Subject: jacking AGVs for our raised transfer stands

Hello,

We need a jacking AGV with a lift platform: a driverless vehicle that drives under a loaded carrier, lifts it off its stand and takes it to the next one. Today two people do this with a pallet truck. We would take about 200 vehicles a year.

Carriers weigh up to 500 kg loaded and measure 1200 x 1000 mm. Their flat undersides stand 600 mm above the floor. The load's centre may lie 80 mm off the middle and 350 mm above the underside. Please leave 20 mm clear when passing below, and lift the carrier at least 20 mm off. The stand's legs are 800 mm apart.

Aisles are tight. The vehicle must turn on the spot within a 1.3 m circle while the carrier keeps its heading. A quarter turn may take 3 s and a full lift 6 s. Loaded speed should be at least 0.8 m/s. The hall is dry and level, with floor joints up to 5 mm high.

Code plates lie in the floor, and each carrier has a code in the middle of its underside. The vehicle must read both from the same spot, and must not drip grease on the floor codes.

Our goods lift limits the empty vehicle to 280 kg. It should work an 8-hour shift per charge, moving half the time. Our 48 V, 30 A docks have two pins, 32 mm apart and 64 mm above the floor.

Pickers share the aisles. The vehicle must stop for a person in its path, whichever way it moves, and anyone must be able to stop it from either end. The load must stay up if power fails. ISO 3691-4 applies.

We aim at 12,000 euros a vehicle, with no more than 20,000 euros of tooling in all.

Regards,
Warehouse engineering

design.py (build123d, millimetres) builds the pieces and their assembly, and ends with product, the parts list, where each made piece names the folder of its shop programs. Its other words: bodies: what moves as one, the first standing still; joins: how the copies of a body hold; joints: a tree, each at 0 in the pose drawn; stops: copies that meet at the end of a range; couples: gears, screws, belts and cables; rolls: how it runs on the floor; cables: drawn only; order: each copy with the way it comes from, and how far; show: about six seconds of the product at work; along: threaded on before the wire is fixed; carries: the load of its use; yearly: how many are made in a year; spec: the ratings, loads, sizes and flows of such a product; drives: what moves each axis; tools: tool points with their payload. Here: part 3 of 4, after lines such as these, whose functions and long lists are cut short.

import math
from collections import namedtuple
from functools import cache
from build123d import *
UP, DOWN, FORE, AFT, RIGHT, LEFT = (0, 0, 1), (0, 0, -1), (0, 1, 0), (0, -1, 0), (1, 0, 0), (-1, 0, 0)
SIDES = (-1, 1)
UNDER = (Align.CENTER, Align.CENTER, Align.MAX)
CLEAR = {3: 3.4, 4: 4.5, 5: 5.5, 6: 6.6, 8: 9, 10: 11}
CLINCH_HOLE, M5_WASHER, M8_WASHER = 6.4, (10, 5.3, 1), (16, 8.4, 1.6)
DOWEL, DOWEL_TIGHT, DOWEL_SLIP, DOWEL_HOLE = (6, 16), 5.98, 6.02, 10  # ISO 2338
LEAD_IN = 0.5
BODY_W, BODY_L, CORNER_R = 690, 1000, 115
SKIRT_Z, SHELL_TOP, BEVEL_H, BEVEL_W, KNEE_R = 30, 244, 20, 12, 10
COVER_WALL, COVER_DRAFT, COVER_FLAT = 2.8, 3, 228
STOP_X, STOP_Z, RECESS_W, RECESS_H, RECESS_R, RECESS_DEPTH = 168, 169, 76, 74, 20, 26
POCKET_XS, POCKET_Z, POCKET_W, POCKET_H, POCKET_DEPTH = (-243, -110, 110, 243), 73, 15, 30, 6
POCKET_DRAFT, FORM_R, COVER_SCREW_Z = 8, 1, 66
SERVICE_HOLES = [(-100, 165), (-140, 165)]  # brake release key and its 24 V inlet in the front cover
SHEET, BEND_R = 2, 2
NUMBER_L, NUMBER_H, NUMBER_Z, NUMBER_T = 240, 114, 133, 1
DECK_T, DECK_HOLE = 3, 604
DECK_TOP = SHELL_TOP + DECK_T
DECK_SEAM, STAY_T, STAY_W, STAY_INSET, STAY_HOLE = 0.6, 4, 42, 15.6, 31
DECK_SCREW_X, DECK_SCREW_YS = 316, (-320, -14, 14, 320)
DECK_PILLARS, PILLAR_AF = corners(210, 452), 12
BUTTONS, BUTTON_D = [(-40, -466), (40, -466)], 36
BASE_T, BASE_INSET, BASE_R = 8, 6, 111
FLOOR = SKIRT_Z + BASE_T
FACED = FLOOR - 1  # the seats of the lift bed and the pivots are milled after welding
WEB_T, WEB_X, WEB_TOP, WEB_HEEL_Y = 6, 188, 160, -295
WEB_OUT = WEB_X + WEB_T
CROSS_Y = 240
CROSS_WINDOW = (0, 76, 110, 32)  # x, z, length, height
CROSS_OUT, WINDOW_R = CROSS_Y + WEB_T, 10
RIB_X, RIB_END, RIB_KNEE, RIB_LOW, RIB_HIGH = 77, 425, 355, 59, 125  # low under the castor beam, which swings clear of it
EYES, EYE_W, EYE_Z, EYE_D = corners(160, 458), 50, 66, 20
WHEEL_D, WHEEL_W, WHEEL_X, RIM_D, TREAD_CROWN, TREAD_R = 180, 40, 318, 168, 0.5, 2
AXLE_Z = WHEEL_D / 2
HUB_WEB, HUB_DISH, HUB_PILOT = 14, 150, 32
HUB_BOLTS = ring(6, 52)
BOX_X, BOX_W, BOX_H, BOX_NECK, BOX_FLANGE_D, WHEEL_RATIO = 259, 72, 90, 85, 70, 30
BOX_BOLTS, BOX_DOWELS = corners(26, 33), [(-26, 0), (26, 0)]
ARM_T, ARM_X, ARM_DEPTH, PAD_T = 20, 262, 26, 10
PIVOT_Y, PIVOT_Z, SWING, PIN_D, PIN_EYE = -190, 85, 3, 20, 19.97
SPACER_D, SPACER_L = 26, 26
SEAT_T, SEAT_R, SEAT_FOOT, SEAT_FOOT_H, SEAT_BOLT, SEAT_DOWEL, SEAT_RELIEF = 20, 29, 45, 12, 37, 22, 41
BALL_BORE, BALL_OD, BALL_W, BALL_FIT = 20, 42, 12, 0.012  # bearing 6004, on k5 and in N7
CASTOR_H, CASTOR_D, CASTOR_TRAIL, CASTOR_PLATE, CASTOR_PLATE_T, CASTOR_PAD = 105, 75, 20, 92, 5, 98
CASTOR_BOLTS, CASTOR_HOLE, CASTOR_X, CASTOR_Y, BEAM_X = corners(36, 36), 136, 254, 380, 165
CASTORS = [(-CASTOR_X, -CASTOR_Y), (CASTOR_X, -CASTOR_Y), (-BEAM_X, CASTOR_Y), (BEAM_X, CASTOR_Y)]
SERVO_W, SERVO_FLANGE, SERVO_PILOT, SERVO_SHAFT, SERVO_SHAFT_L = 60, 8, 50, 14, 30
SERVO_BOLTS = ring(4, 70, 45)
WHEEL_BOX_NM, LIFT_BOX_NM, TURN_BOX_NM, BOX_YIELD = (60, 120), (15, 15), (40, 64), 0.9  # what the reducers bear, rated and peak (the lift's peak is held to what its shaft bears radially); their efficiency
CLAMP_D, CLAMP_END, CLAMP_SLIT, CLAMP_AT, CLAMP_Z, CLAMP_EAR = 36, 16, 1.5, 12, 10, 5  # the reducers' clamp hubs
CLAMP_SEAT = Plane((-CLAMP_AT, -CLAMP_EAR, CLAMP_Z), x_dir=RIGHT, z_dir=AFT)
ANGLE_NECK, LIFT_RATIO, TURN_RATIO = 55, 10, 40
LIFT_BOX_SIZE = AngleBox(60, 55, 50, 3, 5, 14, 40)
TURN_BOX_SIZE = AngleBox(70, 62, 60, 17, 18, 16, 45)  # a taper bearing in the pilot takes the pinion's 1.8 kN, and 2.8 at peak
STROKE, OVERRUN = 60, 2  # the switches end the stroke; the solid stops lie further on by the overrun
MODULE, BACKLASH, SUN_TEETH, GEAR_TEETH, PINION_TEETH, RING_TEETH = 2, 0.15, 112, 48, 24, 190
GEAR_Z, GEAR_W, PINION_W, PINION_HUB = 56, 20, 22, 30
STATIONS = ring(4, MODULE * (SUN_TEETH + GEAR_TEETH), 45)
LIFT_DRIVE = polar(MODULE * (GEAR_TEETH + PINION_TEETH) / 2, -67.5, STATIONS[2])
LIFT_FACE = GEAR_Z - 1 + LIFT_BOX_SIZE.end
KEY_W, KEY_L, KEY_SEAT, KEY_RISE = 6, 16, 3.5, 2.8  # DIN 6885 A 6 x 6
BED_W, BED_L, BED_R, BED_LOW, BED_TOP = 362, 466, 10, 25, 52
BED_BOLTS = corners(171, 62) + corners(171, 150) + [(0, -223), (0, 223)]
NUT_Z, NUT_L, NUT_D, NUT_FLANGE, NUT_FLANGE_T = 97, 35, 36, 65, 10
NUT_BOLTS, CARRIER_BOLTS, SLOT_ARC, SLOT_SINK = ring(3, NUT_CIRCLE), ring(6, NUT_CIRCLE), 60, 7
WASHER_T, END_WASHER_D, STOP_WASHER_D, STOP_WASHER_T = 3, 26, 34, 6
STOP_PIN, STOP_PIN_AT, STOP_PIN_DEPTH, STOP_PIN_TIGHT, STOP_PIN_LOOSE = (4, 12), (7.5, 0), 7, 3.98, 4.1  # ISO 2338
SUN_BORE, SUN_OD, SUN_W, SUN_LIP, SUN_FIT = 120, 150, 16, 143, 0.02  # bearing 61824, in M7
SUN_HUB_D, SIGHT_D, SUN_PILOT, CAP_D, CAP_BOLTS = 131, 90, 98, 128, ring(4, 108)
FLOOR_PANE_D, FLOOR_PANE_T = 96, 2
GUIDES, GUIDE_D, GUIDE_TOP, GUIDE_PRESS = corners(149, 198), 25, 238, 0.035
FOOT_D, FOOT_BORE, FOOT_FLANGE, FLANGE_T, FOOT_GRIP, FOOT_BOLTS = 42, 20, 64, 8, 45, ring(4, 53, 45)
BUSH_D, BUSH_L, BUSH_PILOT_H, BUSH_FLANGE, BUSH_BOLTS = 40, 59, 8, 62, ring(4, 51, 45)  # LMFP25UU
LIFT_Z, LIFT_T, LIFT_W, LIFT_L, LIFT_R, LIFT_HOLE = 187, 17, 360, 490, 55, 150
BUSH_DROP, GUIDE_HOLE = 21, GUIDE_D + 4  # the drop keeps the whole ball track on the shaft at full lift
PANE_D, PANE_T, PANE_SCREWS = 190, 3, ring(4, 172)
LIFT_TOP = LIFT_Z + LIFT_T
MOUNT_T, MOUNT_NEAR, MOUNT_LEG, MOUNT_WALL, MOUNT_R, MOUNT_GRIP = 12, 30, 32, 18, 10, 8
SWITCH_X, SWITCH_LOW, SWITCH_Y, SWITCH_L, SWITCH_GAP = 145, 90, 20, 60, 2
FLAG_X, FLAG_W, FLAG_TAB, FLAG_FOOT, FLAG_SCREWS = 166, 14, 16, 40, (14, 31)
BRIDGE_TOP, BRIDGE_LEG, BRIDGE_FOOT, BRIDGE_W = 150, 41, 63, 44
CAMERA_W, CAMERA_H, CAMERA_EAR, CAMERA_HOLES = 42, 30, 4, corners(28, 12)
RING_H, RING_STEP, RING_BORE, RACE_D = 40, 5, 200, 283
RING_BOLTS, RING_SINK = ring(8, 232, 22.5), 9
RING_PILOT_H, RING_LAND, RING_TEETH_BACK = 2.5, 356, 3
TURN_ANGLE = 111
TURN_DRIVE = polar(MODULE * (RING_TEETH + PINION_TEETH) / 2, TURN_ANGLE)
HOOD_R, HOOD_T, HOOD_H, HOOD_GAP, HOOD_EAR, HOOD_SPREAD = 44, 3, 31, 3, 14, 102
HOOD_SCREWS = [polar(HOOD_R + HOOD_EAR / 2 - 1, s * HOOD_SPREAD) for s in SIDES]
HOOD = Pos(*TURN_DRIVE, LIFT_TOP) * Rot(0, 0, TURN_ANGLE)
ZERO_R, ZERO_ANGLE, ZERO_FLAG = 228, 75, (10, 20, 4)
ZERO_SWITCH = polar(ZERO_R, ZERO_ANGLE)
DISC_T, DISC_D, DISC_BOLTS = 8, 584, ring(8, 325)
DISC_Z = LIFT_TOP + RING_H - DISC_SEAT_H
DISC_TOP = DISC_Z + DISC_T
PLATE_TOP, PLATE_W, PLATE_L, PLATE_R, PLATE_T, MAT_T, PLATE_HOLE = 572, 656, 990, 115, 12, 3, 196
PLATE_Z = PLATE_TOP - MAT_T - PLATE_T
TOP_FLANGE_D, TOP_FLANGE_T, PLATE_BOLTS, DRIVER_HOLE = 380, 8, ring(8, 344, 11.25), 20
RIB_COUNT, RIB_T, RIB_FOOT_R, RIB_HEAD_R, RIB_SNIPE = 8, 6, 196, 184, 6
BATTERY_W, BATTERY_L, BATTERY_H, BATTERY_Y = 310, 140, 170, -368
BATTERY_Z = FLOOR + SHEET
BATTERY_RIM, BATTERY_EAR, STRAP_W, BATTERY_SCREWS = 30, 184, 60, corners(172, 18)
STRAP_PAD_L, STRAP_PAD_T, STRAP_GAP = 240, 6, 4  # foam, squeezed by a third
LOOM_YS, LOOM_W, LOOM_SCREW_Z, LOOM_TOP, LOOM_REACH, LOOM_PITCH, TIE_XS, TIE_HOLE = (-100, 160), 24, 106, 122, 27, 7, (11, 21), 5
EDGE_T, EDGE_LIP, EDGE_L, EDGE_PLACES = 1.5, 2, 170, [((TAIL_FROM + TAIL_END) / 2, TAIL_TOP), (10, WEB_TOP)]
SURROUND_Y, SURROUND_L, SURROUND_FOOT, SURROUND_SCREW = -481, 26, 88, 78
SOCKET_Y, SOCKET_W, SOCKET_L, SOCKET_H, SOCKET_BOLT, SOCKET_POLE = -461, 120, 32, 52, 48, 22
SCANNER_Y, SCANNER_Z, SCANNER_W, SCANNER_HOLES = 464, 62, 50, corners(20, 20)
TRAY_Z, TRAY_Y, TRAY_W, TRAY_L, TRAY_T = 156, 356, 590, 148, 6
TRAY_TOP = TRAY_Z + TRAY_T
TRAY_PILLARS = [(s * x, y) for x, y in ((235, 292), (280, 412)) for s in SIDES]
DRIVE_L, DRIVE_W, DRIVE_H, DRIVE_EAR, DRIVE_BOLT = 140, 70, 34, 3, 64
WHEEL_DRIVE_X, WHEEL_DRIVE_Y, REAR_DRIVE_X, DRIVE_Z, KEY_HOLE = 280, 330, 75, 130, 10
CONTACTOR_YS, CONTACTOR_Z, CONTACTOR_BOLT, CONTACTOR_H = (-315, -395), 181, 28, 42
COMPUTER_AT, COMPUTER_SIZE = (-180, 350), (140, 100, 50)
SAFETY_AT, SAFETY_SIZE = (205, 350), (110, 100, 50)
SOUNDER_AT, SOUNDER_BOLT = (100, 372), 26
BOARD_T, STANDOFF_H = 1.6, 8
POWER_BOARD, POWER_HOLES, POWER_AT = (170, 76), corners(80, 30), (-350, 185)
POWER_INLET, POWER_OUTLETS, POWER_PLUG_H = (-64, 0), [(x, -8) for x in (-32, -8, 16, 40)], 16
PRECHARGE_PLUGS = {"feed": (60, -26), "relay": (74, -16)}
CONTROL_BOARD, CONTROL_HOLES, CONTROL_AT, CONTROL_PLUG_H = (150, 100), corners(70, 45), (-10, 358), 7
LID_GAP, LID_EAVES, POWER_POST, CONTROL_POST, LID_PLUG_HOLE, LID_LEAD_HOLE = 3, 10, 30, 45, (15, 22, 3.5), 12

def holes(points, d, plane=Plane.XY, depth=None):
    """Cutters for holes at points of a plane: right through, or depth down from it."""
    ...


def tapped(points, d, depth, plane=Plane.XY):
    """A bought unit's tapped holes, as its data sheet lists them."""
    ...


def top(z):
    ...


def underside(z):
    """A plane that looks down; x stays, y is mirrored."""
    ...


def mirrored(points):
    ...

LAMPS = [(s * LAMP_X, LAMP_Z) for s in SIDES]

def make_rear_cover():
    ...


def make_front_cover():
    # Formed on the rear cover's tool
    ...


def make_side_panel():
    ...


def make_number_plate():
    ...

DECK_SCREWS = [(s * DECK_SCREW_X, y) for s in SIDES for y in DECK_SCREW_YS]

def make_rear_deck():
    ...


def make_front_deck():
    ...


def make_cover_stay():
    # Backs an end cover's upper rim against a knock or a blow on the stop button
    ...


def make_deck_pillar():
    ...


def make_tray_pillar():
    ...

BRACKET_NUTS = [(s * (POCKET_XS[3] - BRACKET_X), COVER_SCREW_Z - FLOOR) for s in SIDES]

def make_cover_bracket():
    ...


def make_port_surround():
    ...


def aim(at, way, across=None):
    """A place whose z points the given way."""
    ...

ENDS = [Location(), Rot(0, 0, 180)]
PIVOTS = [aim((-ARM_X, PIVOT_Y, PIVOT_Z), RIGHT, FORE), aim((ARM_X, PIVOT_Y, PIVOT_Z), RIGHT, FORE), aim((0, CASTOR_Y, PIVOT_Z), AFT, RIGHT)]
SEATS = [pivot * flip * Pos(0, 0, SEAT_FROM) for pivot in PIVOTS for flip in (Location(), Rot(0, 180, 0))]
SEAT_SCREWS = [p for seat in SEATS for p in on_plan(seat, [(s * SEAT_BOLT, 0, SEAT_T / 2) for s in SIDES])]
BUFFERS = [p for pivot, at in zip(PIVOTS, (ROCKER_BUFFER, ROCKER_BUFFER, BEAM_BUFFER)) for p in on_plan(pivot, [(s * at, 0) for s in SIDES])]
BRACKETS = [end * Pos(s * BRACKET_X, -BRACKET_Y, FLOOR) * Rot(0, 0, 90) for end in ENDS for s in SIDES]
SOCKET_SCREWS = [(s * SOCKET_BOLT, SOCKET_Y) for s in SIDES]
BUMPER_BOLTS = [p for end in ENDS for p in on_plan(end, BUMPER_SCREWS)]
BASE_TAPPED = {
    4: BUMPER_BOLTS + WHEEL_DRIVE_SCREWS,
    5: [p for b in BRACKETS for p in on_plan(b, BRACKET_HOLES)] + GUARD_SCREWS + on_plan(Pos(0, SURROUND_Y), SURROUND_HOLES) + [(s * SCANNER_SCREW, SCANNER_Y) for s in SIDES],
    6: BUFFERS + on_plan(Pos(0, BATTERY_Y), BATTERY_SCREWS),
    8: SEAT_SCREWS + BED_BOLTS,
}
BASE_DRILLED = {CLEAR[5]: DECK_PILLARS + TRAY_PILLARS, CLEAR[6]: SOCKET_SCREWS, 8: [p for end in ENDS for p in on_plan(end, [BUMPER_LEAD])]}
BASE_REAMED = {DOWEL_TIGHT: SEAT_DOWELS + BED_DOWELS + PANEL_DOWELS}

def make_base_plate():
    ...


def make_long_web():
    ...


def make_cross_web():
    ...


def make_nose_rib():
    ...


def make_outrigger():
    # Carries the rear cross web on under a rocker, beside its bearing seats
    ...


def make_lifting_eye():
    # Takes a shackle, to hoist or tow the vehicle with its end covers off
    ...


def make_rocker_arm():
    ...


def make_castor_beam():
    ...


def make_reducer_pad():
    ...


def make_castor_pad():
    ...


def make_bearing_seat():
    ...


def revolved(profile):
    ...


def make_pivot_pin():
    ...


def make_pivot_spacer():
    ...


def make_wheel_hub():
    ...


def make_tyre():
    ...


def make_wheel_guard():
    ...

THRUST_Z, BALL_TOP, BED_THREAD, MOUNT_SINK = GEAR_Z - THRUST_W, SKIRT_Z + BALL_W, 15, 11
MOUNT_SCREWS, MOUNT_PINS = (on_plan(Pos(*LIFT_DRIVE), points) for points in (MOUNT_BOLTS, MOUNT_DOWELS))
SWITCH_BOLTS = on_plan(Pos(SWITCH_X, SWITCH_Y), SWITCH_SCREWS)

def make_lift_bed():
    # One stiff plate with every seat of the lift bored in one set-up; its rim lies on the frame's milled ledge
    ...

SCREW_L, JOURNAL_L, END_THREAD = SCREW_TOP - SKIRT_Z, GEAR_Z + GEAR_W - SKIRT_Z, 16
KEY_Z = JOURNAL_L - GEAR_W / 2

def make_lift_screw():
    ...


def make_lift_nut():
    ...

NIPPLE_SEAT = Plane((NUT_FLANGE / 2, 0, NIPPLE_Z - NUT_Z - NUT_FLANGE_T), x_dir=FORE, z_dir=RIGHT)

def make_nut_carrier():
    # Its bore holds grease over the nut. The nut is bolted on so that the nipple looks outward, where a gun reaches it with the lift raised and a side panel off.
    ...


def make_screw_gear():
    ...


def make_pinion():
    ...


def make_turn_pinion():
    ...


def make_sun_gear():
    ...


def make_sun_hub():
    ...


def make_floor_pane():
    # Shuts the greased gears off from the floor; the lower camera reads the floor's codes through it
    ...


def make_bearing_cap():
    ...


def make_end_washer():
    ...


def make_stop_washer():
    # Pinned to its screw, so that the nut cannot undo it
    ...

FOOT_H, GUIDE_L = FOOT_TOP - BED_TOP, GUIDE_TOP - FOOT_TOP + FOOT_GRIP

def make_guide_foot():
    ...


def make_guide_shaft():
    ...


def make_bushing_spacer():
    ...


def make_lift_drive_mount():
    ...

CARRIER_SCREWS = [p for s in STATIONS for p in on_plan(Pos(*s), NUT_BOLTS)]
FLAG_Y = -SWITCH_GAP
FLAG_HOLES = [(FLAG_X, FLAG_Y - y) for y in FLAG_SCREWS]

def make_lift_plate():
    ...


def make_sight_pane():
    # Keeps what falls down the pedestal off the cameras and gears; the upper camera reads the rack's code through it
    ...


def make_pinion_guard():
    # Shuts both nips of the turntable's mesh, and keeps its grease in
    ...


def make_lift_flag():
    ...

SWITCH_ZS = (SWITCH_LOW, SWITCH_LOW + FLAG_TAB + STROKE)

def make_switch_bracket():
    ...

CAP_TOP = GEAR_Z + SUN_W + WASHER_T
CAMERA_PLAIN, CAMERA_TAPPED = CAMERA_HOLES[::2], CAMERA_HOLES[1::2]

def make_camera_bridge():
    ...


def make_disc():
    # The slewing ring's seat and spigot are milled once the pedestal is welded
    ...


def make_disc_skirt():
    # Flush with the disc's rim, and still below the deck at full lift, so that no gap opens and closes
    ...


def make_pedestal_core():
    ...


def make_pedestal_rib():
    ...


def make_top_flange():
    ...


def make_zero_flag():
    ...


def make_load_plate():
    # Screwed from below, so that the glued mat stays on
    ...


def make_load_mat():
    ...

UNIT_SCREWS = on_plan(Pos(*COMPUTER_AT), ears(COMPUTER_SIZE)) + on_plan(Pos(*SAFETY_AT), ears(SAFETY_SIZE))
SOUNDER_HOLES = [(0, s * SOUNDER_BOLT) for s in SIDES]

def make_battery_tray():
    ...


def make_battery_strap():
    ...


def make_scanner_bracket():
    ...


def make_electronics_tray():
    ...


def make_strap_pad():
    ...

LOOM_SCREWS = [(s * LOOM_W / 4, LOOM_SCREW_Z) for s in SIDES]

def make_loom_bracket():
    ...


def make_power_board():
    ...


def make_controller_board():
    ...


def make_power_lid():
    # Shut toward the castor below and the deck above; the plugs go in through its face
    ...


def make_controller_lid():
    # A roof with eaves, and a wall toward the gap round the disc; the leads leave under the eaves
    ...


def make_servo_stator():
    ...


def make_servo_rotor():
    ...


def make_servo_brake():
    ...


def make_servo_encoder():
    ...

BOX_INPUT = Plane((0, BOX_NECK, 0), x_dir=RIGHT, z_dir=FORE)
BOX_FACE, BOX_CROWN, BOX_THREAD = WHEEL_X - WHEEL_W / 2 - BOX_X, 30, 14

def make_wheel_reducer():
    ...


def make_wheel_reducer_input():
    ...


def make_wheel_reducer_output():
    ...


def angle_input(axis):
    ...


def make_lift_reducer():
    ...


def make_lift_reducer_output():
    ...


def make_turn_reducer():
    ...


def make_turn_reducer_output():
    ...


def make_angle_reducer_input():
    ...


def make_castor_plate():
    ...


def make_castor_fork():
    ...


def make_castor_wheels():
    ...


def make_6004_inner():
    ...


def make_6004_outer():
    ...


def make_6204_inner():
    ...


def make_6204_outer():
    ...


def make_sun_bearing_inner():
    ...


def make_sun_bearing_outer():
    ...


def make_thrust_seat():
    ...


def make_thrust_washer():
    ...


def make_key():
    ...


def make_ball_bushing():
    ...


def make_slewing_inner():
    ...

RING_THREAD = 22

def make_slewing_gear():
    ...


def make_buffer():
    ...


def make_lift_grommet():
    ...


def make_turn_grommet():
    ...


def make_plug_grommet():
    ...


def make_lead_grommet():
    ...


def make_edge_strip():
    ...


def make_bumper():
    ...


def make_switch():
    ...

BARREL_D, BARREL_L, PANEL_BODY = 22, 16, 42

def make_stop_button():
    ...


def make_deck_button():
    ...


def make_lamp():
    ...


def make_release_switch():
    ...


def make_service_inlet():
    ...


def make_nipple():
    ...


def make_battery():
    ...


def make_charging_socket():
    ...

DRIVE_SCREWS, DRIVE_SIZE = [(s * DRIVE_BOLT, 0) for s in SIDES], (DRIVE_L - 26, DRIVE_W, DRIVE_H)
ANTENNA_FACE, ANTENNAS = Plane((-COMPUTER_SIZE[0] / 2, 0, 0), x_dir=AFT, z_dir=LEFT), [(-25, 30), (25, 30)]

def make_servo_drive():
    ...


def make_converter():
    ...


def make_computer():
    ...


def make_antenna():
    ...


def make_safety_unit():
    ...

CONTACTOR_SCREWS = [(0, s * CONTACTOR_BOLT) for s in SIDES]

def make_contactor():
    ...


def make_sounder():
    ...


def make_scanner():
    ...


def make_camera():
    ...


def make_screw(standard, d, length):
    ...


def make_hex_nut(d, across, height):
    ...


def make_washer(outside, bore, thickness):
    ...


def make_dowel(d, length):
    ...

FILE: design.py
def make_clinch_nut():
    return revolved([(2.5, -0.9), (CLINCH_HOLE / 2, -0.9), (CLINCH_HOLE / 2, 0), (4.35, 0), (4.35, 2), (2.5, 2)])


def make_standoff(height):
    with BuildPart() as p:
        with BuildSketch():
            RegularPolygon(2.75, 6, major_radius=False)
        extrude(amount=height)
        Cylinder(1.5, 6, align=UNDER)
        add(holes([(0, 0)], 3, top(height), 6), mode=Mode.SUBTRACT)
    return p.part


# ---------------------------------------------------------------- where every copy stands
def pattern(places, points, z=0, down=False):
    """Places at points of each place's plane z; down turns them over, for screws that go in from below."""
    return [place * Pos(*p, z) * Rot(180 * down, 0, 0) for place in places for p in points]


def lifted(places, z, down=False):
    return pattern(places, [(0, 0)], z, down)


HERE = [Location()]
COVERS = [end * Pos(0, -BODY_L / 2, 0) for end in ENDS]
PANELS = ENDS[::-1]
BOXES = [Pos(-BOX_X, 0, AXLE_Z) * Rot(0, 180, 0), Pos(BOX_X, 0, AXLE_Z)]
BOX_PADS = [end * Pos(BOX_X, 0, AXLE_Z + BOX_H / 2) for end in ENDS[::-1]]
AXLES = [aim((s * BOX_X, 0, AXLE_Z), (s, 0, 0), FORE) for s in SIDES]
WHEELS = lifted(AXLES, BOX_FACE)
LIFT_REDUCER, TURN_REDUCER = Pos(*LIFT_DRIVE, LIFT_FACE) * Rot(180, 0, 0), Pos(*TURN_DRIVE, LIFT_Z)
OUTPUTS = [LIFT_REDUCER, TURN_REDUCER * Rot(0, 0, TURN_ANGLE + 180 / PINION_TEETH)]
SHAFT_ENDS = [output * Pos(0, 0, box.end) for output, box in zip(OUTPUTS, (LIFT_BOX_SIZE, TURN_BOX_SIZE))]
MOTORS = [aim((-BOX_X, BOX_NECK, AXLE_Z), AFT, UP), aim((BOX_X, BOX_NECK, AXLE_Z), AFT, DOWN),
          aim((LIFT_DRIVE[0] + ANGLE_NECK, LIFT_DRIVE[1], LIFT_FACE + LIFT_BOX_SIZE.axis), LEFT, FORE), aim((TURN_DRIVE[0] + ANGLE_NECK, TURN_DRIVE[1], LIFT_Z - TURN_BOX_SIZE.axis), LEFT, FORE)]
ROTORS = [motor * Rot(0, 0, 180) for motor in MOTORS[:2]] + MOTORS[2:]
SWIVELS = [Pos(*c) for c in CASTORS]
SCREWS = [Pos(*s, SKIRT_Z) for s in STATIONS]
NUTS = [Pos(*s, NUT_Z) for s in STATIONS]
CARRIERS = [Pos(x, y, NUT_Z + NUT_FLANGE_T) * Rot(0, 0, 180 * (x < 0)) for x, y in STATIONS]
FEET = [Pos(*g, BED_TOP) for g in GUIDES]
BUSHES = [Pos(*g, LIFT_Z - BUSH_DROP) for g in GUIDES]
SWITCH_PLACE = Pos(SWITCH_X, SWITCH_Y, BED_TOP) * Rot(0, 0, 90)
FLAG = Pos(FLAG_X, FLAG_Y, LIFT_Z) * Rot(0, 0, -90)
SWITCHES = [aim((SWITCH_X, 0, z), AFT, RIGHT) for z in SWITCH_ZS] + [Pos(*ZERO_SWITCH, DISC_Z - ZERO_FLAG[2] - SWITCH_GAP)]
ZERO_GRIP = LIFT_TOP - (DISC_Z - ZERO_FLAG[2] - SWITCH_GAP)
CAMERAS = [Pos(0, 0, BRIDGE_TOP), Pos(0, 0, BRIDGE_TOP - SHEET) * Rot(0, 180, 0)]
STOPS = [cover * aim((STOP_X, RECESS_DEPTH, STOP_Z), AFT, RIGHT) for cover in COVERS]
LAMP_PLACES, SERVICE_PLACES = ([COVERS[1] * aim((x, 0, z), AFT, RIGHT) for x, z in points] for points in (LAMPS, SERVICE_HOLES))
BUTTON_PLACES = pattern(HERE, BUTTONS, DECK_TOP)
BATTERY = Pos(0, BATTERY_Y, BATTERY_Z)
SOCKET = Pos(0, SOCKET_Y, FLOOR)
SCANNER = Pos(0, SCANNER_Y, SCANNER_Z)


def on_web(side, y, z):
    return aim((side * WEB_OUT, y, z), (side, 0, 0), (0, side, 0))


CONVERTER, LIFT_AMPLIFIER = (aim((s * REAR_DRIVE_X, -CROSS_OUT, DRIVE_Z), AFT, RIGHT) for s in SIDES)
DRIVES = [*[Pos(s * WHEEL_DRIVE_X, WHEEL_DRIVE_Y, FLOOR) * Rot(0, 0, s * 90) for s in SIDES], LIFT_AMPLIFIER, aim((0, CROSS_OUT, DRIVE_Z), FORE, LEFT)]
LOOMS = [Pos(s * WEB_OUT, y) * Rot(0, 0, 90 - 90 * s) for s in SIDES for y in LOOM_YS]
CONTACTORS = [on_web(-1, y, CONTACTOR_Z) for y in CONTACTOR_YS]
COMPUTER, SAFETY, SOUNDER = (Pos(*at, TRAY_TOP) for at in (COMPUTER_AT, SAFETY_AT, SOUNDER_AT))
POWER_SEAT, CONTROL_SEAT = on_web(1, *POWER_AT), Pos(*CONTROL_AT, TRAY_TOP)
LID_FACE = POWER_SEAT * Pos(0, 0, STANDOFF_H + BOARD_T + POWER_POST + SHEET / 2)
STANDOFFS = pattern([POWER_SEAT], POWER_HOLES) + pattern([CONTROL_SEAT], CONTROL_HOLES)
POSTS = lifted(STANDOFFS, STANDOFF_H + BOARD_T)
COVER_NUTS = [b * aim((SHEET, y, z), RIGHT) for b in BRACKETS for y, z in BRACKET_NUTS]
PANEL_NUTS = pattern(PANELS, [(DECK_SCREW_X, y) for y in DECK_SCREW_YS], SHELL_TOP - SHEET, True)

WASHERS = pattern(SWIVELS, CASTOR_BOLTS, CASTOR_H - CASTOR_PLATE_T, True) + pattern(HERE, PLATE_BOLTS, PLATE_Z - TOP_FLANGE_T, True)
SLOT_WASHERS = pattern(HERE, CARRIER_SCREWS, LIFT_TOP - SLOT_SINK)
DOWELS = pattern(HERE, BASE_REAMED[DOWEL_TIGHT], SKIRT_Z) + pattern(BOX_PADS, BOX_DOWELS, PAD_T - DOWEL[1]) + pattern(HERE, MOUNT_PINS, BED_TOP - DOWEL[1] / 2)

# Every screw goes in with medium threadlocker, but for those in plastics, covers and boards.
CAP, BUTTON = "ISO4762", "ISO7380"
FASTENERS = {  # standard, size, length, places
    "Seat screw": (CAP, 8, 20, pattern(HERE, SEAT_SCREWS, FACED + SEAT_FOOT_H)),
    "Castor screw": (CAP, 8, 16, lifted(WASHERS[:16], M8_WASHER[2])),
    "Reducer screw": (CAP, 8, 20, pattern(BOX_PADS, BOX_BOLTS, PAD_T)),
    "Wheel screw": (CAP, 8, 25, pattern(WHEELS, HUB_BOLTS, HUB_WEB)),
    "Motor screw": (CAP, 5, 16, pattern(MOTORS, SERVO_BOLTS, -SERVO_FLANGE, True)),
    "Clamp screw": (CAP, 4, 16, [rotor * Location(CLAMP_SEAT) for rotor in ROTORS]),
    "Flange screw": (BUTTON, 5, 20, pattern([LIFT_REDUCER], SERVO_BOLTS, MOUNT_T)),
    "Turn screw": (BUTTON, 5, 25, pattern([TURN_REDUCER], SERVO_BOLTS, LIFT_T)),
    "End screw": (BUTTON, 6, 16, lifted(SCREWS, -WASHER_T, True) + lifted(SCREWS, SCREW_L + STOP_WASHER_T) + lifted(SHAFT_ENDS, WASHER_T)),
    "Housing screw": (CAP, 6, 20, pattern(FEET, FOOT_BOLTS, FLANGE_T)),
    "Mount screw": (CAP, 6, 20, pattern(HERE, MOUNT_SCREWS, BED_TOP - MOUNT_GRIP, True)),
    "Bed screw": (CAP, 8, 25, pattern(HERE, BED_BOLTS, BED_TOP)),
    "Switch screw": (CAP, 5, 12, pattern(HERE, SWITCH_BOLTS, BED_TOP + SHEET)),
    "Base screw": (BUTTON, 6, 16, pattern(HERE, SOCKET_SCREWS, SKIRT_Z, True)),
    "Cap screw": (CAP, 5, 35, pattern(HERE, CAP_BOLTS[1::2], CAP_TOP) + pattern(HERE, CAP_BOLTS[::2], CAP_TOP + SHEET)),
    "Nut screw": (CAP, 5, 20, pattern(NUTS, NUT_BOLTS, 0, True)),
    "Carrier screw": (CAP, 5, 20, lifted(SLOT_WASHERS, M5_WASHER[2])),
    "Bushing screw": (CAP, 5, 40, pattern(BUSHES, BUSH_BOLTS, -FLANGE_T, True)),
    "Ring screw": (CAP, 8, 40, pattern(HERE, RING_BOLTS, LIFT_TOP + RING_H - RING_STEP - RING_SINK)),
    "Disc screw": (CAP, 10, 25, pattern(HERE, DISC_BOLTS, DISC_TOP)),
    "Plate screw": (CAP, 8, 20, lifted(WASHERS[16:], M8_WASHER[2])),
    "Bracket screw": (CAP, 5, 8, pattern(HERE, BASE_TAPPED[5], FLOOR + SHEET)),
    "Battery screw": (CAP, 6, 12, pattern([BATTERY], BATTERY_SCREWS, SHEET)),
    "Floor screw": (BUTTON, 5, 16, pattern(HERE, BASE_DRILLED[CLEAR[5]], SKIRT_Z, True)),

    "Deck screw": (BUTTON, 5, 10, pattern(HERE, DECK_SCREWS, DECK_TOP)),
    "Pillar screw": (BUTTON, 5, 16, pattern(HERE, DECK_PILLARS, DECK_TOP) + pattern(HERE, TRAY_PILLARS, TRAY_TOP)),
    "Cover screw": (CAP, 5, 10, [cover * aim((x, POCKET_DEPTH, COVER_SCREW_Z), AFT) for cover in COVERS for x in POCKET_XS]),
    "Bumper screw": (CAP, 4, 12, pattern(HERE, BUMPER_BOLTS, SKIRT_Z - 5, True)),
    "Camera screw": (CAP, 4, 10, pattern(CAMERAS[:1], CAMERA_PLAIN, CAMERA_EAR)),
    "Unit screw": (CAP, 4, 8, pattern(DRIVES + [CONVERTER], DRIVE_SCREWS, DRIVE_EAR) + pattern(CONTACTORS, CONTACTOR_SCREWS, DRIVE_EAR)
                   + pattern(HERE, UNIT_SCREWS, TRAY_TOP + DRIVE_EAR) + pattern([SOUNDER], SOUNDER_HOLES, DRIVE_EAR)
                   + pattern([SCANNER], SCANNER_HOLES[::2], -SHEET, True)),
    "Guard screw": (CAP, 4, 12, pattern(HERE, FLAG_HOLES, LIFT_Z - SHEET, True) + pattern(HERE, PANE_SCREWS, LIFT_TOP + RING_PILOT_H + PANE_T) + pattern([HOOD], HOOD_SCREWS, HOOD_T)),
    "Loom screw": (CAP, 4, 8, [loom * aim((SHEET, y, z), RIGHT) for loom in LOOMS for y, z in LOOM_SCREWS]),
    "Board screw": (CAP, 3, 6, lifted(POSTS[:4], POWER_POST + SHEET) + lifted(POSTS[4:], CONTROL_POST + SHEET)),
}


def copies(piece, places):
    return [place * piece for place in places]


def screws(name):
    return copies(make_screw(*FASTENERS[name][:3]), FASTENERS[name][3])


if __name__ == "__main__":
    assembly = Compound(children=[
        Pos(0, 0, SKIRT_Z) * make_base_plate(),  # Base plate-1
        *copies(make_long_web(), [aim((x, 0, 0), RIGHT, FORE) for x in (-WEB_OUT, WEB_X)]),  # Long web
        *copies(make_cross_web(), [aim((0, y, 0), AFT, RIGHT) for y in (-CROSS_Y, CROSS_OUT)]),  # Cross web
        *copies(make_nose_rib(), [aim((s * RIB_X - WEB_T / 2, 0, 0), RIGHT, FORE) for s in SIDES]),  # Nose rib
        *copies(make_outrigger(), [aim((0, -CROSS_OUT, 0), FORE, LEFT), aim((0, -CROSS_Y, 0), AFT, RIGHT)]),  # Outrigger
        *copies(make_lifting_eye(), [aim((x, y + WEB_T / 2, 0), AFT, RIGHT) for x, y in EYES]),  # Lifting eye
        *copies(make_dowel(*DOWEL), DOWELS),  # Dowel
        *copies(make_rocker_arm(), lifted(PIVOTS[:2], -ARM_T / 2)),  # Rocker arm
        *copies(make_castor_beam(), lifted(PIVOTS[2:], -ARM_T / 2)),  # Castor beam
        *copies(make_reducer_pad(), BOX_PADS),  # Reducer pad
        *copies(make_castor_pad(), lifted(SWIVELS, CASTOR_H)),  # Castor pad
        *copies(make_pivot_pin(), PIVOTS),  # Pivot pin
        *copies(make_pivot_spacer(), lifted(SEATS, -SPACER_L)),  # Pivot spacer
        *copies(make_bearing_seat(), SEATS),  # Bearing seat
        *copies(make_6204_inner(), SEATS),  # Pivot bearing inner
        *copies(make_6204_outer(), SEATS),  # Pivot bearing outer
        *copies(make_buffer(), pattern(HERE, BUFFERS, FLOOR)),  # Buffer
        *copies(make_castor_plate(), SWIVELS),  # Castor plate
        *copies(make_castor_fork(), SWIVELS),  # Castor fork
        *copies(make_castor_wheels(), [s * aim((0, -CASTOR_TRAIL, CASTOR_D / 2), RIGHT) for s in SWIVELS]),  # Castor wheels
        *copies(make_wheel_reducer(), BOXES),  # Wheel reducer
        *copies(make_wheel_reducer_input(), ROTORS[:2]),  # Wheel reducer input
        *copies(make_wheel_reducer_output(), AXLES),  # Wheel reducer output
        *copies(make_wheel_hub(), WHEELS),  # Wheel hub
        *copies(make_tyre(), WHEELS),  # Tyre
        *copies(make_wheel_guard(), [end * Pos(WHEEL_X, 0, FLOOR) * Rot(0, 0, -90) for end in PANELS]),  # Wheel guard
        *copies(make_servo_stator(), MOTORS),  # Servo stator
        *copies(make_servo_rotor(), ROTORS),  # Servo rotor
        *copies(make_servo_brake(), MOTORS),  # Servo brake
        *copies(make_servo_encoder(), MOTORS),  # Servo encoder
        Location() * make_lift_bed(),  # Lift bed-1
        Pos(0, 0, BED_TOP) * make_sun_hub(),  # Sun hub-1
        Pos(0, 0, GEAR_Z + SUN_W - FLOOR_PANE_T) * make_floor_pane(),  # Floor pane-1
        Pos(0, 0, GEAR_Z) * make_sun_bearing_inner(),  # Sun bearing inner-1
        Pos(0, 0, GEAR_Z) * make_sun_bearing_outer(),  # Sun bearing outer-1
        Pos(0, 0, GEAR_Z) * Rot(0, 0, 180 / SUN_TEETH) * make_sun_gear(),  # Sun gear-1
        Pos(0, 0, GEAR_Z + SUN_W) * make_bearing_cap(),  # Bearing cap-1
        *copies(make_6004_inner(), SCREWS),  # Bearing inner
        *copies(make_6004_outer(), SCREWS),  # Bearing outer
        *copies(make_thrust_seat(), pattern(HERE, STATIONS, THRUST_Z)),  # Thrust seat
        *copies(make_thrust_washer(), pattern(HERE, STATIONS, GEAR_Z - 3)),  # Thrust washer
        *copies(make_lift_screw(), SCREWS),  # Lift screw
        *copies(make_key(), [s * aim((BALL_BORE / 2 - KEY_SEAT, 0, KEY_Z), RIGHT, UP) for s in SCREWS]),  # Key
        *copies(make_screw_gear(), lifted(SCREWS, JOURNAL_L - GEAR_W)),  # Screw gear
        *copies(make_end_washer(), lifted(SCREWS, -WASHER_T) + SHAFT_ENDS),  # End washer
        *copies(make_stop_washer(), lifted(SCREWS, SCREW_L)),  # Stop washer
        *copies(make_dowel(*STOP_PIN), pattern(SCREWS, [STOP_PIN_AT], SCREW_L + STOP_WASHER_T - STOP_PIN[1])),  # Stop pin
        *copies(make_lift_nut(), NUTS),  # Lift nut
        *copies(make_nut_carrier(), CARRIERS),  # Nut carrier
        *copies(make_nipple(), [carrier * Location(NIPPLE_SEAT) for carrier in CARRIERS]),  # Grease nipple
        *copies(make_guide_foot(), FEET),  # Guide foot
        *copies(make_guide_shaft(), lifted(FEET, FOOT_H - FOOT_GRIP)),  # Guide shaft
        *copies(make_ball_bushing(), BUSHES),  # Ball bushing
        *copies(make_bushing_spacer(), BUSHES),  # Bushing spacer
        Pos(*LIFT_DRIVE, BED_TOP) * make_lift_drive_mount(),  # Lift drive mount-1
        LIFT_REDUCER * make_lift_reducer(),  # Lift reducer-1
        MOTORS[2] * make_angle_reducer_input(),  # Lift reducer input-1
        OUTPUTS[0] * make_lift_reducer_output(),  # Lift reducer output-1
        OUTPUTS[0] * make_pinion(),  # Pinion-1
        OUTPUTS[1] * make_turn_pinion(),  # Turn pinion-1
        Pos(0, 0, LIFT_Z) * make_lift_plate(),  # Lift plate-1
        Pos(0, 0, LIFT_TOP + RING_PILOT_H) * make_sight_pane(),  # Sight pane-1
        HOOD * make_pinion_guard(),  # Pinion guard-1
        FLAG * make_lift_flag(),  # Lift flag-1
        SWITCH_PLACE * make_switch_bracket(),  # Switch bracket-1
        *copies(make_switch(), SWITCHES),  # Inductive switch
        *copies(make_hex_nut(12, 18, 6), [n for s in SWITCHES[:2] for n in lifted([s], -SWITCH_Y) + lifted([s], -SWITCH_Y - SHEET, True)]
                + lifted(SWITCHES[2:], ZERO_GRIP)),  # Switch nut
        TURN_REDUCER * make_turn_reducer(),  # Turn reducer-1
        MOTORS[3] * make_angle_reducer_input(),  # Turn reducer input-1
        OUTPUTS[1] * make_turn_reducer_output(),  # Turn reducer output-1
        Pos(0, 0, LIFT_TOP) * make_slewing_inner(),  # Slewing inner-1
        Pos(0, 0, LIFT_TOP) * make_slewing_gear(),  # Slewing gear-1
        Pos(0, 0, DISC_Z) * make_disc(),  # Disc-1
        Pos(0, 0, DISC_Z - STROKE) * make_disc_skirt(),  # Disc skirt-1
        Rot(0, 0, ZERO_ANGLE) * Pos(ZERO_R, 0, DISC_Z - ZERO_FLAG[2]) * make_zero_flag(),  # Zero flag-1
        Pos(0, 0, DISC_TOP) * make_pedestal_core(),  # Pedestal core-1
        *copies(make_pedestal_rib(), [Rot(0, 0, (k + 0.5) * 360 / RIB_COUNT) * aim((0, RIB_T / 2, DISC_TOP), AFT, RIGHT) for k in range(RIB_COUNT)]),  # Pedestal rib
        Pos(0, 0, PLATE_Z - TOP_FLANGE_T) * make_top_flange(),  # Top flange-1
        Pos(0, 0, PLATE_Z) * make_load_plate(),  # Load plate-1
        Pos(0, 0, PLATE_Z + PLATE_T) * make_load_mat(),  # Load mat-1
        COVERS[0] * make_rear_cover(),  # Rear cover-1
        COVERS[1] * make_front_cover(),  # Front cover-1
        *copies(make_side_panel(), PANELS),  # Side panel
        *copies(make_number_plate(), [panel * aim((BODY_W / 2, 0, NUMBER_Z), RIGHT, FORE) for panel in PANELS]),  # Number plate
        Pos(0, 0, SHELL_TOP) * make_rear_deck(),  # Rear deck-1
        ENDS[1] * Pos(0, 0, SHELL_TOP) * make_front_deck(),  # Front deck-1
        *copies(make_cover_stay(), lifted(ENDS, SHELL_TOP - STAY_T)),  # Cover stay
        *copies(make_deck_pillar(), pattern(HERE, DECK_PILLARS, FLOOR)),  # Deck pillar
        *copies(make_cover_bracket(), BRACKETS),  # Cover bracket
        *copies(make_clinch_nut(), COVER_NUTS + PANEL_NUTS),  # Clinch nut
        *copies(make_bumper(), lifted(COVERS, SKIRT_Z)),  # Bumper
        Pos(0, SURROUND_Y, FLOOR) * make_port_surround(),  # Port surround-1
        SOCKET * make_charging_socket(),  # Charging socket-1
        *copies(make_stop_button(), STOPS),  # Stop button
        *copies(make_lamp(), LAMP_PLACES),  # Lamp
        SERVICE_PLACES[0] * make_release_switch(),  # Release switch-1
        SERVICE_PLACES[1] * make_service_inlet(),  # Service inlet-1
        BUTTON_PLACES[0] * make_deck_button(),  # Power button-1
        BUTTON_PLACES[1] * make_deck_button(),  # Reset button-1
        *copies(make_hex_nut(BARREL_D, 25, 4), lifted(STOPS + LAMP_PLACES, -COVER_WALL, True) + lifted(BUTTON_PLACES, -DECK_T, True) + lifted(SERVICE_PLACES, -COVER_WALL, True)),  # Panel nut
        Pos(0, BATTERY_Y, FLOOR) * Rot(0, 0, 90) * make_battery_tray(),  # Battery tray-1
        BATTERY * make_battery(),  # Battery-1
        BATTERY * make_battery_strap(),  # Battery strap-1
        BATTERY * Pos(0, 0, BATTERY_H + STRAP_GAP - STRAP_PAD_T) * make_strap_pad(),  # Strap pad-1
        *copies(make_loom_bracket(), LOOMS),  # Loom bracket
        aim((CROSS_WINDOW[0], -CROSS_Y - WEB_T / 2, CROSS_WINDOW[1]), AFT, RIGHT) * make_lift_grommet(),  # Lift grommet-1
        aim((CROSS_WINDOW[0], CROSS_Y + WEB_T / 2, CROSS_WINDOW[1]), AFT, RIGHT) * make_turn_grommet(),  # Turn grommet-1
        *copies(make_edge_strip(), [Pos(s * (WEB_X + WEB_T / 2), *at) for s in SIDES for at in EDGE_PLACES]),  # Edge strip
        *copies(make_servo_drive(), DRIVES),  # Servo drive
        CONVERTER * make_converter(),  # Converter-1
        *copies(make_contactor(), CONTACTORS),  # Contactor
        *copies(make_tray_pillar(), pattern(HERE, TRAY_PILLARS, FLOOR)),  # Tray pillar
        Pos(0, 0, TRAY_Z) * make_electronics_tray(),  # Electronics tray-1
        COMPUTER * make_computer(),  # Computer-1
        *copies(make_antenna(), pattern([COMPUTER * Location(ANTENNA_FACE)], ANTENNAS)),  # Antenna
        SAFETY * make_safety_unit(),  # Safety unit-1
        SOUNDER * make_sounder(),  # Sounder-1
        *copies(make_standoff(STANDOFF_H), STANDOFFS),  # Standoff
        *copies(make_standoff(POWER_POST), POSTS[:4]),  # Power post
        *copies(make_standoff(CONTROL_POST), POSTS[4:]),  # Controller post
        POWER_SEAT * Pos(0, 0, STANDOFF_H) * make_power_board(),  # Power board-1
        CONTROL_SEAT * Pos(0, 0, STANDOFF_H) * make_controller_board(),  # Controller board-1
        POWER_SEAT * Pos(0, 0, STANDOFF_H + BOARD_T) * Rot(0, 0, 90) * make_power_lid(),  # Power lid-1
        *copies(make_plug_grommet(), [LID_FACE * Pos(*POWER_INLET) * Rot(0, 0, 90)] + pattern([LID_FACE], POWER_OUTLETS)),  # Plug grommet
        *copies(make_lead_grommet(), pattern([LID_FACE], PRECHARGE_PLUGS.values())),  # Lead grommet
        CONTROL_SEAT * Pos(0, 0, STANDOFF_H + BOARD_T) * Rot(0, 0, 90) * make_controller_lid(),  # Controller lid-1
        Pos(0, SCANNER_Y, FLOOR) * make_scanner_bracket(),  # Scanner bracket-1
        SCANNER * make_scanner(),  # Scanner-1
        Pos(0, 0, CAP_TOP) * make_camera_bridge(),  # Camera bridge-1
        *copies(make_camera(), CAMERAS),  # Camera
        *copies(make_washer(*M8_WASHER), WASHERS),  # Washer
        *copies(make_washer(*M5_WASHER), SLOT_WASHERS),  # Slot washer
        *screws("Seat screw"),  # Seat screw
        *screws("Castor screw"),  # Castor screw
        *screws("Reducer screw"),  # Reducer screw
        *screws("Wheel screw"),  # Wheel screw
        *screws("Motor screw"),  # Motor screw
        *screws("Clamp screw"),  # Clamp screw
        *screws("Flange screw"),  # Flange screw
        *screws("End screw"),  # End screw
        *screws("Housing screw"),  # Housing screw
        *screws("Turn screw"),  # Turn screw
        *screws("Mount screw"),  # Mount screw
        *screws("Bed screw"),  # Bed screw
        *screws("Switch screw"),  # Switch screw
        *screws("Guard screw"),  # Guard screw
        *screws("Base screw"),  # Base screw
        *screws("Cap screw"),  # Cap screw
        *screws("Nut screw"),  # Nut screw
        *screws("Carrier screw"),  # Carrier screw
        *screws("Bushing screw"),  # Bushing screw
        *screws("Ring screw"),  # Ring screw
        *screws("Disc screw"),  # Disc screw
        *screws("Plate screw"),  # Plate screw
        *screws("Bracket screw"),  # Bracket screw
        *screws("Battery screw"),  # Battery screw
        *screws("Floor screw"),  # Floor screw
        *screws("Deck screw"),  # Deck screw
        *screws("Pillar screw"),  # Pillar screw
        *screws("Cover screw"),  # Cover screw
        *screws("Bumper screw"),  # Bumper screw
        *screws("Camera screw"),  # Camera screw
        *screws("Unit screw"),  # Unit screw
        *screws("Loom screw"),  # Loom screw
        *screws("Board screw"),  # Board screw
    ])


# ---------------------------------------------------------------- the product
def n(name, *numbers):
    """Copies' names; a pair of numbers in a tuple is a run from the first to the last."""
    runs = [range(k[0], k[1] + 1) if isinstance(k, tuple) else [k] for k in numbers or (1,)]
    return [f"{name}-{k}" for run in runs for k in run]


def nth(name, k, each):
    """The k-th set of each copies."""
    return n(name, ((k - 1) * each + 1, k * each))


def made(name, material, finish):
    return name, {"folder": name.lower().replace(" ", "_"), "material": material, "finish": finish}


def bought(name, what, finish, material, grams, threads=()):
    return name, {"bought": what, "finish": finish, "material": material, "grams": grams, **({"threads": list(threads)} if threads else {})}


def thread(male, d, pitch, start, end):
    return [{"male": male, "d": d, "pitch": pitch, "from": (0, 0, start), "to": (0, 0, end)}]


S355, DC01, C45, ALUMINIUM = "structural steel S355", "steel DC01", "steel C45", "aluminium 6061-T6"
ORANGE, BLACK, DECK_GREY, FRAME_GREY, ZINC = "#fa4f22 paint", "#222326 paint", "#38383a paint", "#303236 paint", "zinc steel"
SERVO = "servo motor 48 V 400 W 3000 rpm 60 mm frame with 24 V spring brake and 17-bit encoder"
WHEEL_BOX = f"right-angle bevel-helical reducer {WHEEL_RATIO}:1 with flange output, {WHEEL_BOX_NM[0]} N m, 5 kN radial"
LIFT_BOX = f"right-angle planetary reducer {LIFT_BOX_SIZE.frame} mm frame {LIFT_RATIO}:1, {LIFT_BOX_NM[0]} N m, 0.7 kN radial"
TURN_BOX = f"right-angle planetary reducer {TURN_BOX_SIZE.frame} mm frame {TURN_RATIO}:1 with taper roller output bearings, {TURN_BOX_NM[0]} N m, 3.2 kN radial"
CASTOR = "twin-wheel swivel castor 75 mm polyurethane 250 kg"
SLEWING = f"sealed four-point slewing bearing, bore {RING_BORE}, outer gear module {MODULE} x {RING_TEETH}"
BARREL = thread(True, BARREL_D, 1, 0, -BARREL_L)
CLAMP_THREAD = tapped([(0, 0)], 4, 12, CLAMP_SEAT.offset(-CLAMP_EAR - CLAMP_SLIT / 2))


def angle_threads(box):
    return tapped(SERVO_BOLTS, 5, SERVO_FLANGE) + tapped(SERVO_BOLTS, 5, 10, angle_input(box.axis))


def end_hole(box):
    return tapped([(0, 0)], 6, END_THREAD - 0.2, top(box.end - 0.2))


PIECES = dict([
    *[made(name, S355, FRAME_GREY) for name in ("Base plate", "Long web", "Cross web", "Nose rib", "Outrigger", "Lifting eye", "Rocker arm", "Castor beam", "Reducer pad", "Castor pad")],
    *[made(name, S355, BLACK) for name in ("Pedestal core", "Pedestal rib", "Top flange", "Zero flag")],
    made("Disc", S355, DECK_GREY), made("Disc skirt", DC01, DECK_GREY), made("Rear deck", ALUMINIUM, DECK_GREY), made("Front deck", ALUMINIUM, DECK_GREY),
    made("Side panel", DC01, ORANGE), made("Port surround", DC01, BLACK),
    made("Rear cover", "ABS", ORANGE), made("Front cover", "ABS", ORANGE), made("Number plate", "ABS", "white plastic"),
    *[made(name, "acrylic", "clear") for name in ("Sight pane", "Floor pane")], *[made(name, "aluminium 5052-H32", "aluminium") for name in ("Power lid", "Controller lid")],
    made("Pinion guard", "PA12", "black plastic"), made("Load plate", ALUMINIUM, BLACK), made("Load mat", "rubber NBR", "#4a4845 rubber"),
    *[made(name, DC01, ZINC) for name in ("Wheel guard", "Cover bracket", "Lift flag", "Switch bracket", "Battery tray", "Battery strap", "Scanner bracket", "Loom bracket")],
    *[made(name, S355, ZINC) for name in ("Bearing cap", "End washer", "Stop washer")],
    *[made(name, C45, "blackened steel") for name in ("Pivot pin", "Pivot spacer", "Guide foot")],
    *[made(name, C45, "steel") for name in ("Lift screw", "Screw gear", "Sun gear", "Pinion", "Turn pinion", "Guide shaft")],
    *[made(name, ALUMINIUM, "aluminium") for name in ("Bearing seat", "Wheel hub", "Lift bed", "Lift plate", "Sun hub", "Nut carrier", "Lift drive mount", "Deck pillar", "Tray pillar",
                                                     "Bushing spacer", "Cover stay", "Electronics tray")],
    made("Camera bridge", "aluminium 5052-H32", "black anodised aluminium"), made("Lift nut", "phosphor bronze", "bronze"),
    made("Tyre", "TPU", "#8a2a1c plastic"), made("Strap pad", "foam", "black rubber"), made("Power board", "FR4", "green plastic"), made("Controller board", "FR4", "green plastic"),
    bought("Servo stator", SERVO, "black paint", "aluminium", 950), bought("Servo rotor", SERVO, "steel", "steel", 350),
    bought("Servo brake", SERVO, "dark grey paint", "steel", 420), bought("Servo encoder", SERVO, "black plastic", "PA6-GF30", 80),
    bought("Wheel reducer", WHEEL_BOX, "aluminium", "aluminium", 2100,
           tapped(BOX_BOLTS, 8, BOX_THREAD, top(BOX_H / 2)) + tapped(BOX_BOLTS, 8, BOX_THREAD, underside(-BOX_H / 2)) + tapped(SERVO_BOLTS, 5, 10, BOX_INPUT)),
    bought("Wheel reducer input", WHEEL_BOX, "steel", "steel", 250, CLAMP_THREAD),
    bought("Wheel reducer output", WHEEL_BOX, "steel", "steel", 1050, tapped(HUB_BOLTS, 8, BOX_THREAD, top(BOX_FACE))),
    bought("Lift reducer", LIFT_BOX, "aluminium", "aluminium", 1050, angle_threads(LIFT_BOX_SIZE)),
    bought("Lift reducer input", LIFT_BOX, "steel", "steel", 160, CLAMP_THREAD), bought("Lift reducer output", LIFT_BOX, "steel", "steel", 520, end_hole(LIFT_BOX_SIZE)),
    bought("Turn reducer", TURN_BOX, "aluminium", "aluminium", 1700, angle_threads(TURN_BOX_SIZE)),
    bought("Turn reducer input", TURN_BOX, "steel", "steel", 160, CLAMP_THREAD), bought("Turn reducer output", TURN_BOX, "steel", "steel", 1000, end_hole(TURN_BOX_SIZE)),
    bought("Castor plate", CASTOR, ZINC, "steel", 560), bought("Castor fork", CASTOR, ZINC, "steel", 400), bought("Castor wheels", CASTOR, "#8a2a1c plastic", "polyurethane", 480),
    ("Bearing inner", {"bought": "BEARING 6004"}), ("Bearing outer", {"bought": "BEARING 6004"}),
    ("Pivot bearing inner", {"bought": "BEARING 6204"}), ("Pivot bearing outer", {"bought": "BEARING 6204"}),
    bought("Sun bearing inner", "ball bearing 61824-2RS 120 x 150 x 16", "steel", "steel", 220), bought("Sun bearing outer", "ball bearing 61824-2RS 120 x 150 x 16", "steel", "steel", 320),
    bought("Thrust seat", "thrust ball bearing 51104 20 x 35 x 10", "steel", "steel", 25), bought("Thrust washer", "thrust ball bearing 51104 20 x 35 x 10", "steel", "steel", 14),
    bought("Ball bushing", "flanged linear ball bushing with pilot LMFP25UU", "steel", "steel", 340), bought("Key", "parallel key DIN 6885 A 6 x 6 x 16", "steel", "steel", 4),
    bought("Slewing inner", SLEWING, "blackened steel", "steel", 8400), bought("Slewing gear", SLEWING, "blackened steel", "steel", 12900, tapped(DISC_BOLTS, 10, RING_THREAD, top(RING_H))),
    *[bought(name, "rubber edge strip for 6 mm plate, cut to length", "black rubber", "rubber EPDM", grams)
      for name, grams in (("Lift grommet", 6), ("Turn grommet", 6), ("Edge strip", 5))],
    bought("Plug grommet", "rubber grommet for a 15 x 22 hole in 2 mm sheet", "black rubber", "rubber EPDM", 1),
    bought("Lead grommet", "slit rubber grommet for a 12 mm hole in 2 mm sheet", "black rubber", "rubber EPDM", 0.5),
    bought("Buffer", "rubber buffer 20 x 15 with M6 x 8 steel stud", "black rubber", "rubber", 12, thread(True, 6, 1, 0, -BASE_T)),
    bought("Bumper", "safety edge 8.2 kOhm on a pre-bent aluminium rail", "#1c1c1e plastic", "EPDM on aluminium", 420),
    bought("Inductive switch", "inductive proximity switch M12 24 V PNP, 4 mm range", "chrome", "brass", 30, thread(True, 12, 1, -LEAD_IN, 8 - SWITCH_L)),
    bought("Stop button", "emergency stop button 22 mm, two NC contacts, 24 V", "#c8102e plastic", "PA6", 60, BARREL),
    bought("Power button", "flat latching on-off button 22 mm 60 V 1 A", "#8c8a86 paint", "stainless steel", 45, BARREL),
    bought("Reset button", "flat push button 22 mm 24 V", "#8c8a86 paint", "stainless steel", 45, BARREL),
    bought("Lamp", "LED signal lamp 22 mm 24 V 0.5 W", "#2fbf5a plastic", "PC", 20, BARREL),
    bought("Release switch", "key switch 22 mm with spring return, 24 V 1 A", "chrome", "brass", 55, BARREL),
    bought("Service inlet", "two-pole panel inlet 22 mm 24 V 5 A", "black plastic", "PA6", 25, BARREL),
    bought("Grease nipple", "grease nipple DIN 71412 A M6", ZINC, "steel", 3, thread(True, 6, 1, 0, -5.5)),
    bought("Panel nut", "panel nut M22 x 1", ZINC, "brass", 6, thread(False, BARREL_D, 1, 0, 4)),
    bought("Battery", "LiFePO4 battery pack 48 V 30 Ah with BMS protection, on-off input, thermistors and 50 A fuse", "#28466e paint", "steel", 15500),
    bought("Charging socket", "two-pole docking socket 60 V 30 A", "black plastic", "PA6-GF30", 320, tapped([(s * SOCKET_BOLT, 0) for s in SIDES], 6, 14, underside(0))),
    bought("Servo drive", "servo drive 48 V 12 A, 36 A peak, CANopen, safe torque off, brake output with its own supply, brake release input", "black anodised aluminium", "aluminium", 420),
    bought("Converter", "DC converter 48 V to 24 V 150 W with two fused, diode-coupled inputs", "aluminium", "aluminium", 450),
    bought("Contactor", "DC contactor 100 A with 24 V 6 W coil and mirror contact", "black plastic", "PA6-GF30", 190),
    bought("Computer", "fanless navigation computer 24 V 15 W with Wi-Fi, gyroscope and RS-232", "dark grey paint", "aluminium", 900,
           tapped(ANTENNAS, 6, 8, ANTENNA_FACE)),
    bought("Antenna", "Wi-Fi stub antenna", "black plastic", "ABS", 8, thread(True, 6, 1, 0, -6)),
    bought("Safety unit", "dual-channel safety controller 24 V 3 W with relay outputs", "#e8c21a plastic", "PC", 350),
    bought("Sounder", "panel sounder 24 V 1 W", "black plastic", "ABS", 25),
    bought("Scanner", "laser scanner 24 V 4 W, 270 degrees", "black plastic", "PC", 130, tapped(mirrored(SCANNER_HOLES[::2]), 4, 8, underside(0))),
    bought("Camera", "code-reading camera with ring light 24 V 3 W", "black anodised aluminium", "aluminium", 140, tapped(CAMERA_TAPPED, 4, CAMERA_EAR, top(CAMERA_EAR))),

    *[bought(name, f"hexagon spacer M3 x {height}, male-female", "brass", "brass", grams, thread(True, 3, 0.5, 0, -6) + thread(False, 3, 0.5, height, height - 6))
      for name, height, grams in (("Standoff", STANDOFF_H, 2), ("Power post", POWER_POST, 6), ("Controller post", CONTROL_POST, 9))],
    ("Dowel", {"bought": f"ISO2338 {DOWEL[0]}x{DOWEL[1]}"}), ("Stop pin", {"bought": f"ISO2338 {STOP_PIN[0]}x{STOP_PIN[1]}"}),
    ("Washer", {"bought": "ISO7089 M8"}), ("Slot washer", {"bought": "ISO7089 M5"}), ("Switch nut", {"bought": "ISO4035 M12x1"}), ("Clinch nut", {"bought": "CLINCH M5"}),
    *[(name, {"bought": f"{standard} M{d}x{length}", "finish": "blackened steel" if name in ("Deck screw", "Pillar screw") else ZINC}) for name, (standard, d, length, _) in FASTENERS.items()],
])

HANDS = ((1, "left"), (2, "right"))
FOUR = (1, 2, 3, 4)


def motor_case(k):
    return n("Servo stator", k) + n("Servo brake", k) + n("Servo encoder", k)


def pivot_parts(k):
    return n("Pivot pin", k) + nth("Pivot spacer", k, 2) + nth("Pivot bearing inner", k, 2)


def pad_dowels(k):
    return n("Dowel", 17 + 2 * k, 18 + 2 * k)


def castor_parts(k):
    return n("Castor pad", k) + n("Castor plate", k) + nth("Washer", k, 4) + nth("Castor screw", k, 4)


BODIES = {
    "chassis": n("Base plate"),
    **{f"{hand} rocker": n("Rocker arm", k) + n("Reducer pad", k) + pad_dowels(k) + n("Wheel reducer", k) + nth("Reducer screw", k, 4) + motor_case(k) + nth("Motor screw", k, 4)
       + pivot_parts(k) + castor_parts(k) for k, hand in HANDS},
    **{f"{hand} wheel": n("Wheel reducer output", k) + n("Wheel hub", k) + n("Tyre", k) + nth("Wheel screw", k, 6) for k, hand in HANDS},
    **{f"{hand} rotor": n("Servo rotor", k) + n("Wheel reducer input", k) + n("Clamp screw", k) for k, hand in HANDS},
    "beam": n("Castor beam") + pivot_parts(3) + castor_parts(3) + castor_parts(4),
    **{f"swivel {k}": n("Castor fork", k) for k in FOUR},
    **{f"castor {k}": n("Castor wheels", k) for k in FOUR},
    **{f"screw {k}": n("Lift screw", k) + n("Key", k) + n("Screw gear", k) + n("Thrust washer", k) + n("Bearing inner", k) + n("End washer", k) + n("Stop washer", k)
       + n("Stop pin", k) + n("End screw", k, 4 + k) for k in FOUR},
    "sun": n("Sun gear") + n("Sun bearing outer"),
    "lift pinion": n("Lift reducer output") + n("Pinion") + n("End washer", 5) + n("End screw", 9),
    "lift rotor": n("Servo rotor", 3) + n("Lift reducer input") + n("Clamp screw", 3),
    "lift": n("Lift plate") + n("Lift nut", (1, 4)) + n("Nut carrier", (1, 4)) + n("Grease nipple", (1, 4)) + n("Nut screw", (1, 12)) + n("Carrier screw", (1, 12)) + n("Slot washer", (1, 12))
            + n("Ball bushing", (1, 4)) + n("Bushing spacer", (1, 4)) + n("Bushing screw", (1, 16)) + n("Slewing inner") + n("Ring screw", (1, 8))
            + n("Turn reducer") + n("Turn screw", (1, 4)) + motor_case(4) + nth("Motor screw", 4, 4)
            + n("Lift flag") + n("Sight pane") + n("Pinion guard") + n("Guard screw", (1, 8)) + n("Inductive switch", 3) + n("Switch nut", 5),
    "turn pinion": n("Turn reducer output") + n("Turn pinion") + n("End washer", 6) + n("End screw", 10),
    "turn rotor": n("Servo rotor", 4) + n("Turn reducer input") + n("Clamp screw", 4),
    "turntable": n("Slewing gear") + n("Disc") + n("Disc skirt") + n("Disc screw", (1, 8)) + n("Zero flag") + n("Pedestal core") + n("Pedestal rib", (1, RIB_COUNT)) + n("Top flange")
                 + n("Load plate") + n("Washer", (17, 24)) + n("Plate screw", (1, 8)) + n("Load mat"),
}


def join(kind, *pairs):
    return [[a, b, kind] for firsts, seconds in pairs for a in firsts for b in seconds]


JOINS = (
    # MIG fillet welds, stitched along the webs and ribs
    join("weld", (n("Base plate"), n("Long web", 1, 2) + n("Cross web", 1, 2) + n("Nose rib", 1, 2) + n("Outrigger", 1, 2) + n("Lifting eye", (1, 4))),
         (n("Long web", 1, 2), n("Cross web", 1, 2)), (n("Cross web", 2), n("Nose rib", 1, 2)), *[(n("Long web", k), n("Outrigger", k)) for k in (1, 2)],
         *[(n("Rocker arm", k), n("Reducer pad", k) + n("Castor pad", k)) for k in (1, 2)], (n("Castor beam"), n("Castor pad", 3, 4)),
         (n("Pedestal core"), n("Disc") + n("Top flange")), (n("Pedestal rib", (1, RIB_COUNT)), n("Pedestal core") + n("Disc") + n("Top flange")), (n("Disc"), n("Zero flag") + n("Disc skirt")))
    + join("press", *[(n("Pivot pin", k), arm + nth("Pivot bearing inner", k, 2)) for k, arm in ((1, n("Rocker arm", 1)), (2, n("Rocker arm", 2)), (3, n("Castor beam")))],
           *[(n("Bearing seat", k), n("Pivot bearing outer", k)) for k in range(1, 7)],
           (n("Base plate"), n("Dowel", (1, 18))), *[(n("Reducer pad", k), pad_dowels(k)) for k in (1, 2)],
           (n("Lift bed"), n("Bearing outer", (1, 4)) + n("Dowel", 23, 24)), *[(n("Lift screw", k), n("Bearing inner", k) + n("Thrust washer", k) + n("Stop pin", k)) for k in FOUR],
           *[(n("Guide foot", k), n("Guide shaft", k)) for k in FOUR], (n("Sun gear"), n("Sun bearing outer")), (n("Sun hub"), n("Sun bearing inner")),
           *[(n("Cover bracket", k), nth("Clinch nut", k, 2)) for k in FOUR], *[(n("Side panel", k), nth("Clinch nut", 2 + k, 4)) for k in (1, 2)])
    + join("clamp", *[(n("Servo rotor", k), hub) for k, hub in zip(FOUR, (n("Wheel reducer input", 1), n("Wheel reducer input", 2), n("Lift reducer input"), n("Turn reducer input")))])
    + join("glue", *[(n("Long web", k), nth("Edge strip", k, 2)) for k in (1, 2)])
    + join("snap", (n("Power lid"), n("Plug grommet", (1, 5)) + n("Lead grommet", 1, 2)))
    + join("overmould", *[(n("Tyre", k), n("Wheel hub", k)) for k in (1, 2)])
    + join("glue", (n("Battery strap"), n("Strap pad")), (n("Load plate"), n("Load mat")), *[(n("Side panel", k), n("Number plate", k)) for k in (1, 2)])
)


def hinge(name, on, at, axis, **more):
    return {"name": name, "type": "hinge", "on": on, "moves": name, "at": tuple(at), "axis": axis, **more}


CASTOR_CARRIERS = ("left rocker", "right rocker", "beam", "beam")
ROCKING = {"range": [-SWING, SWING], "holds_by": "load"}  # the floor under its two wheels sets each rocker and the beam
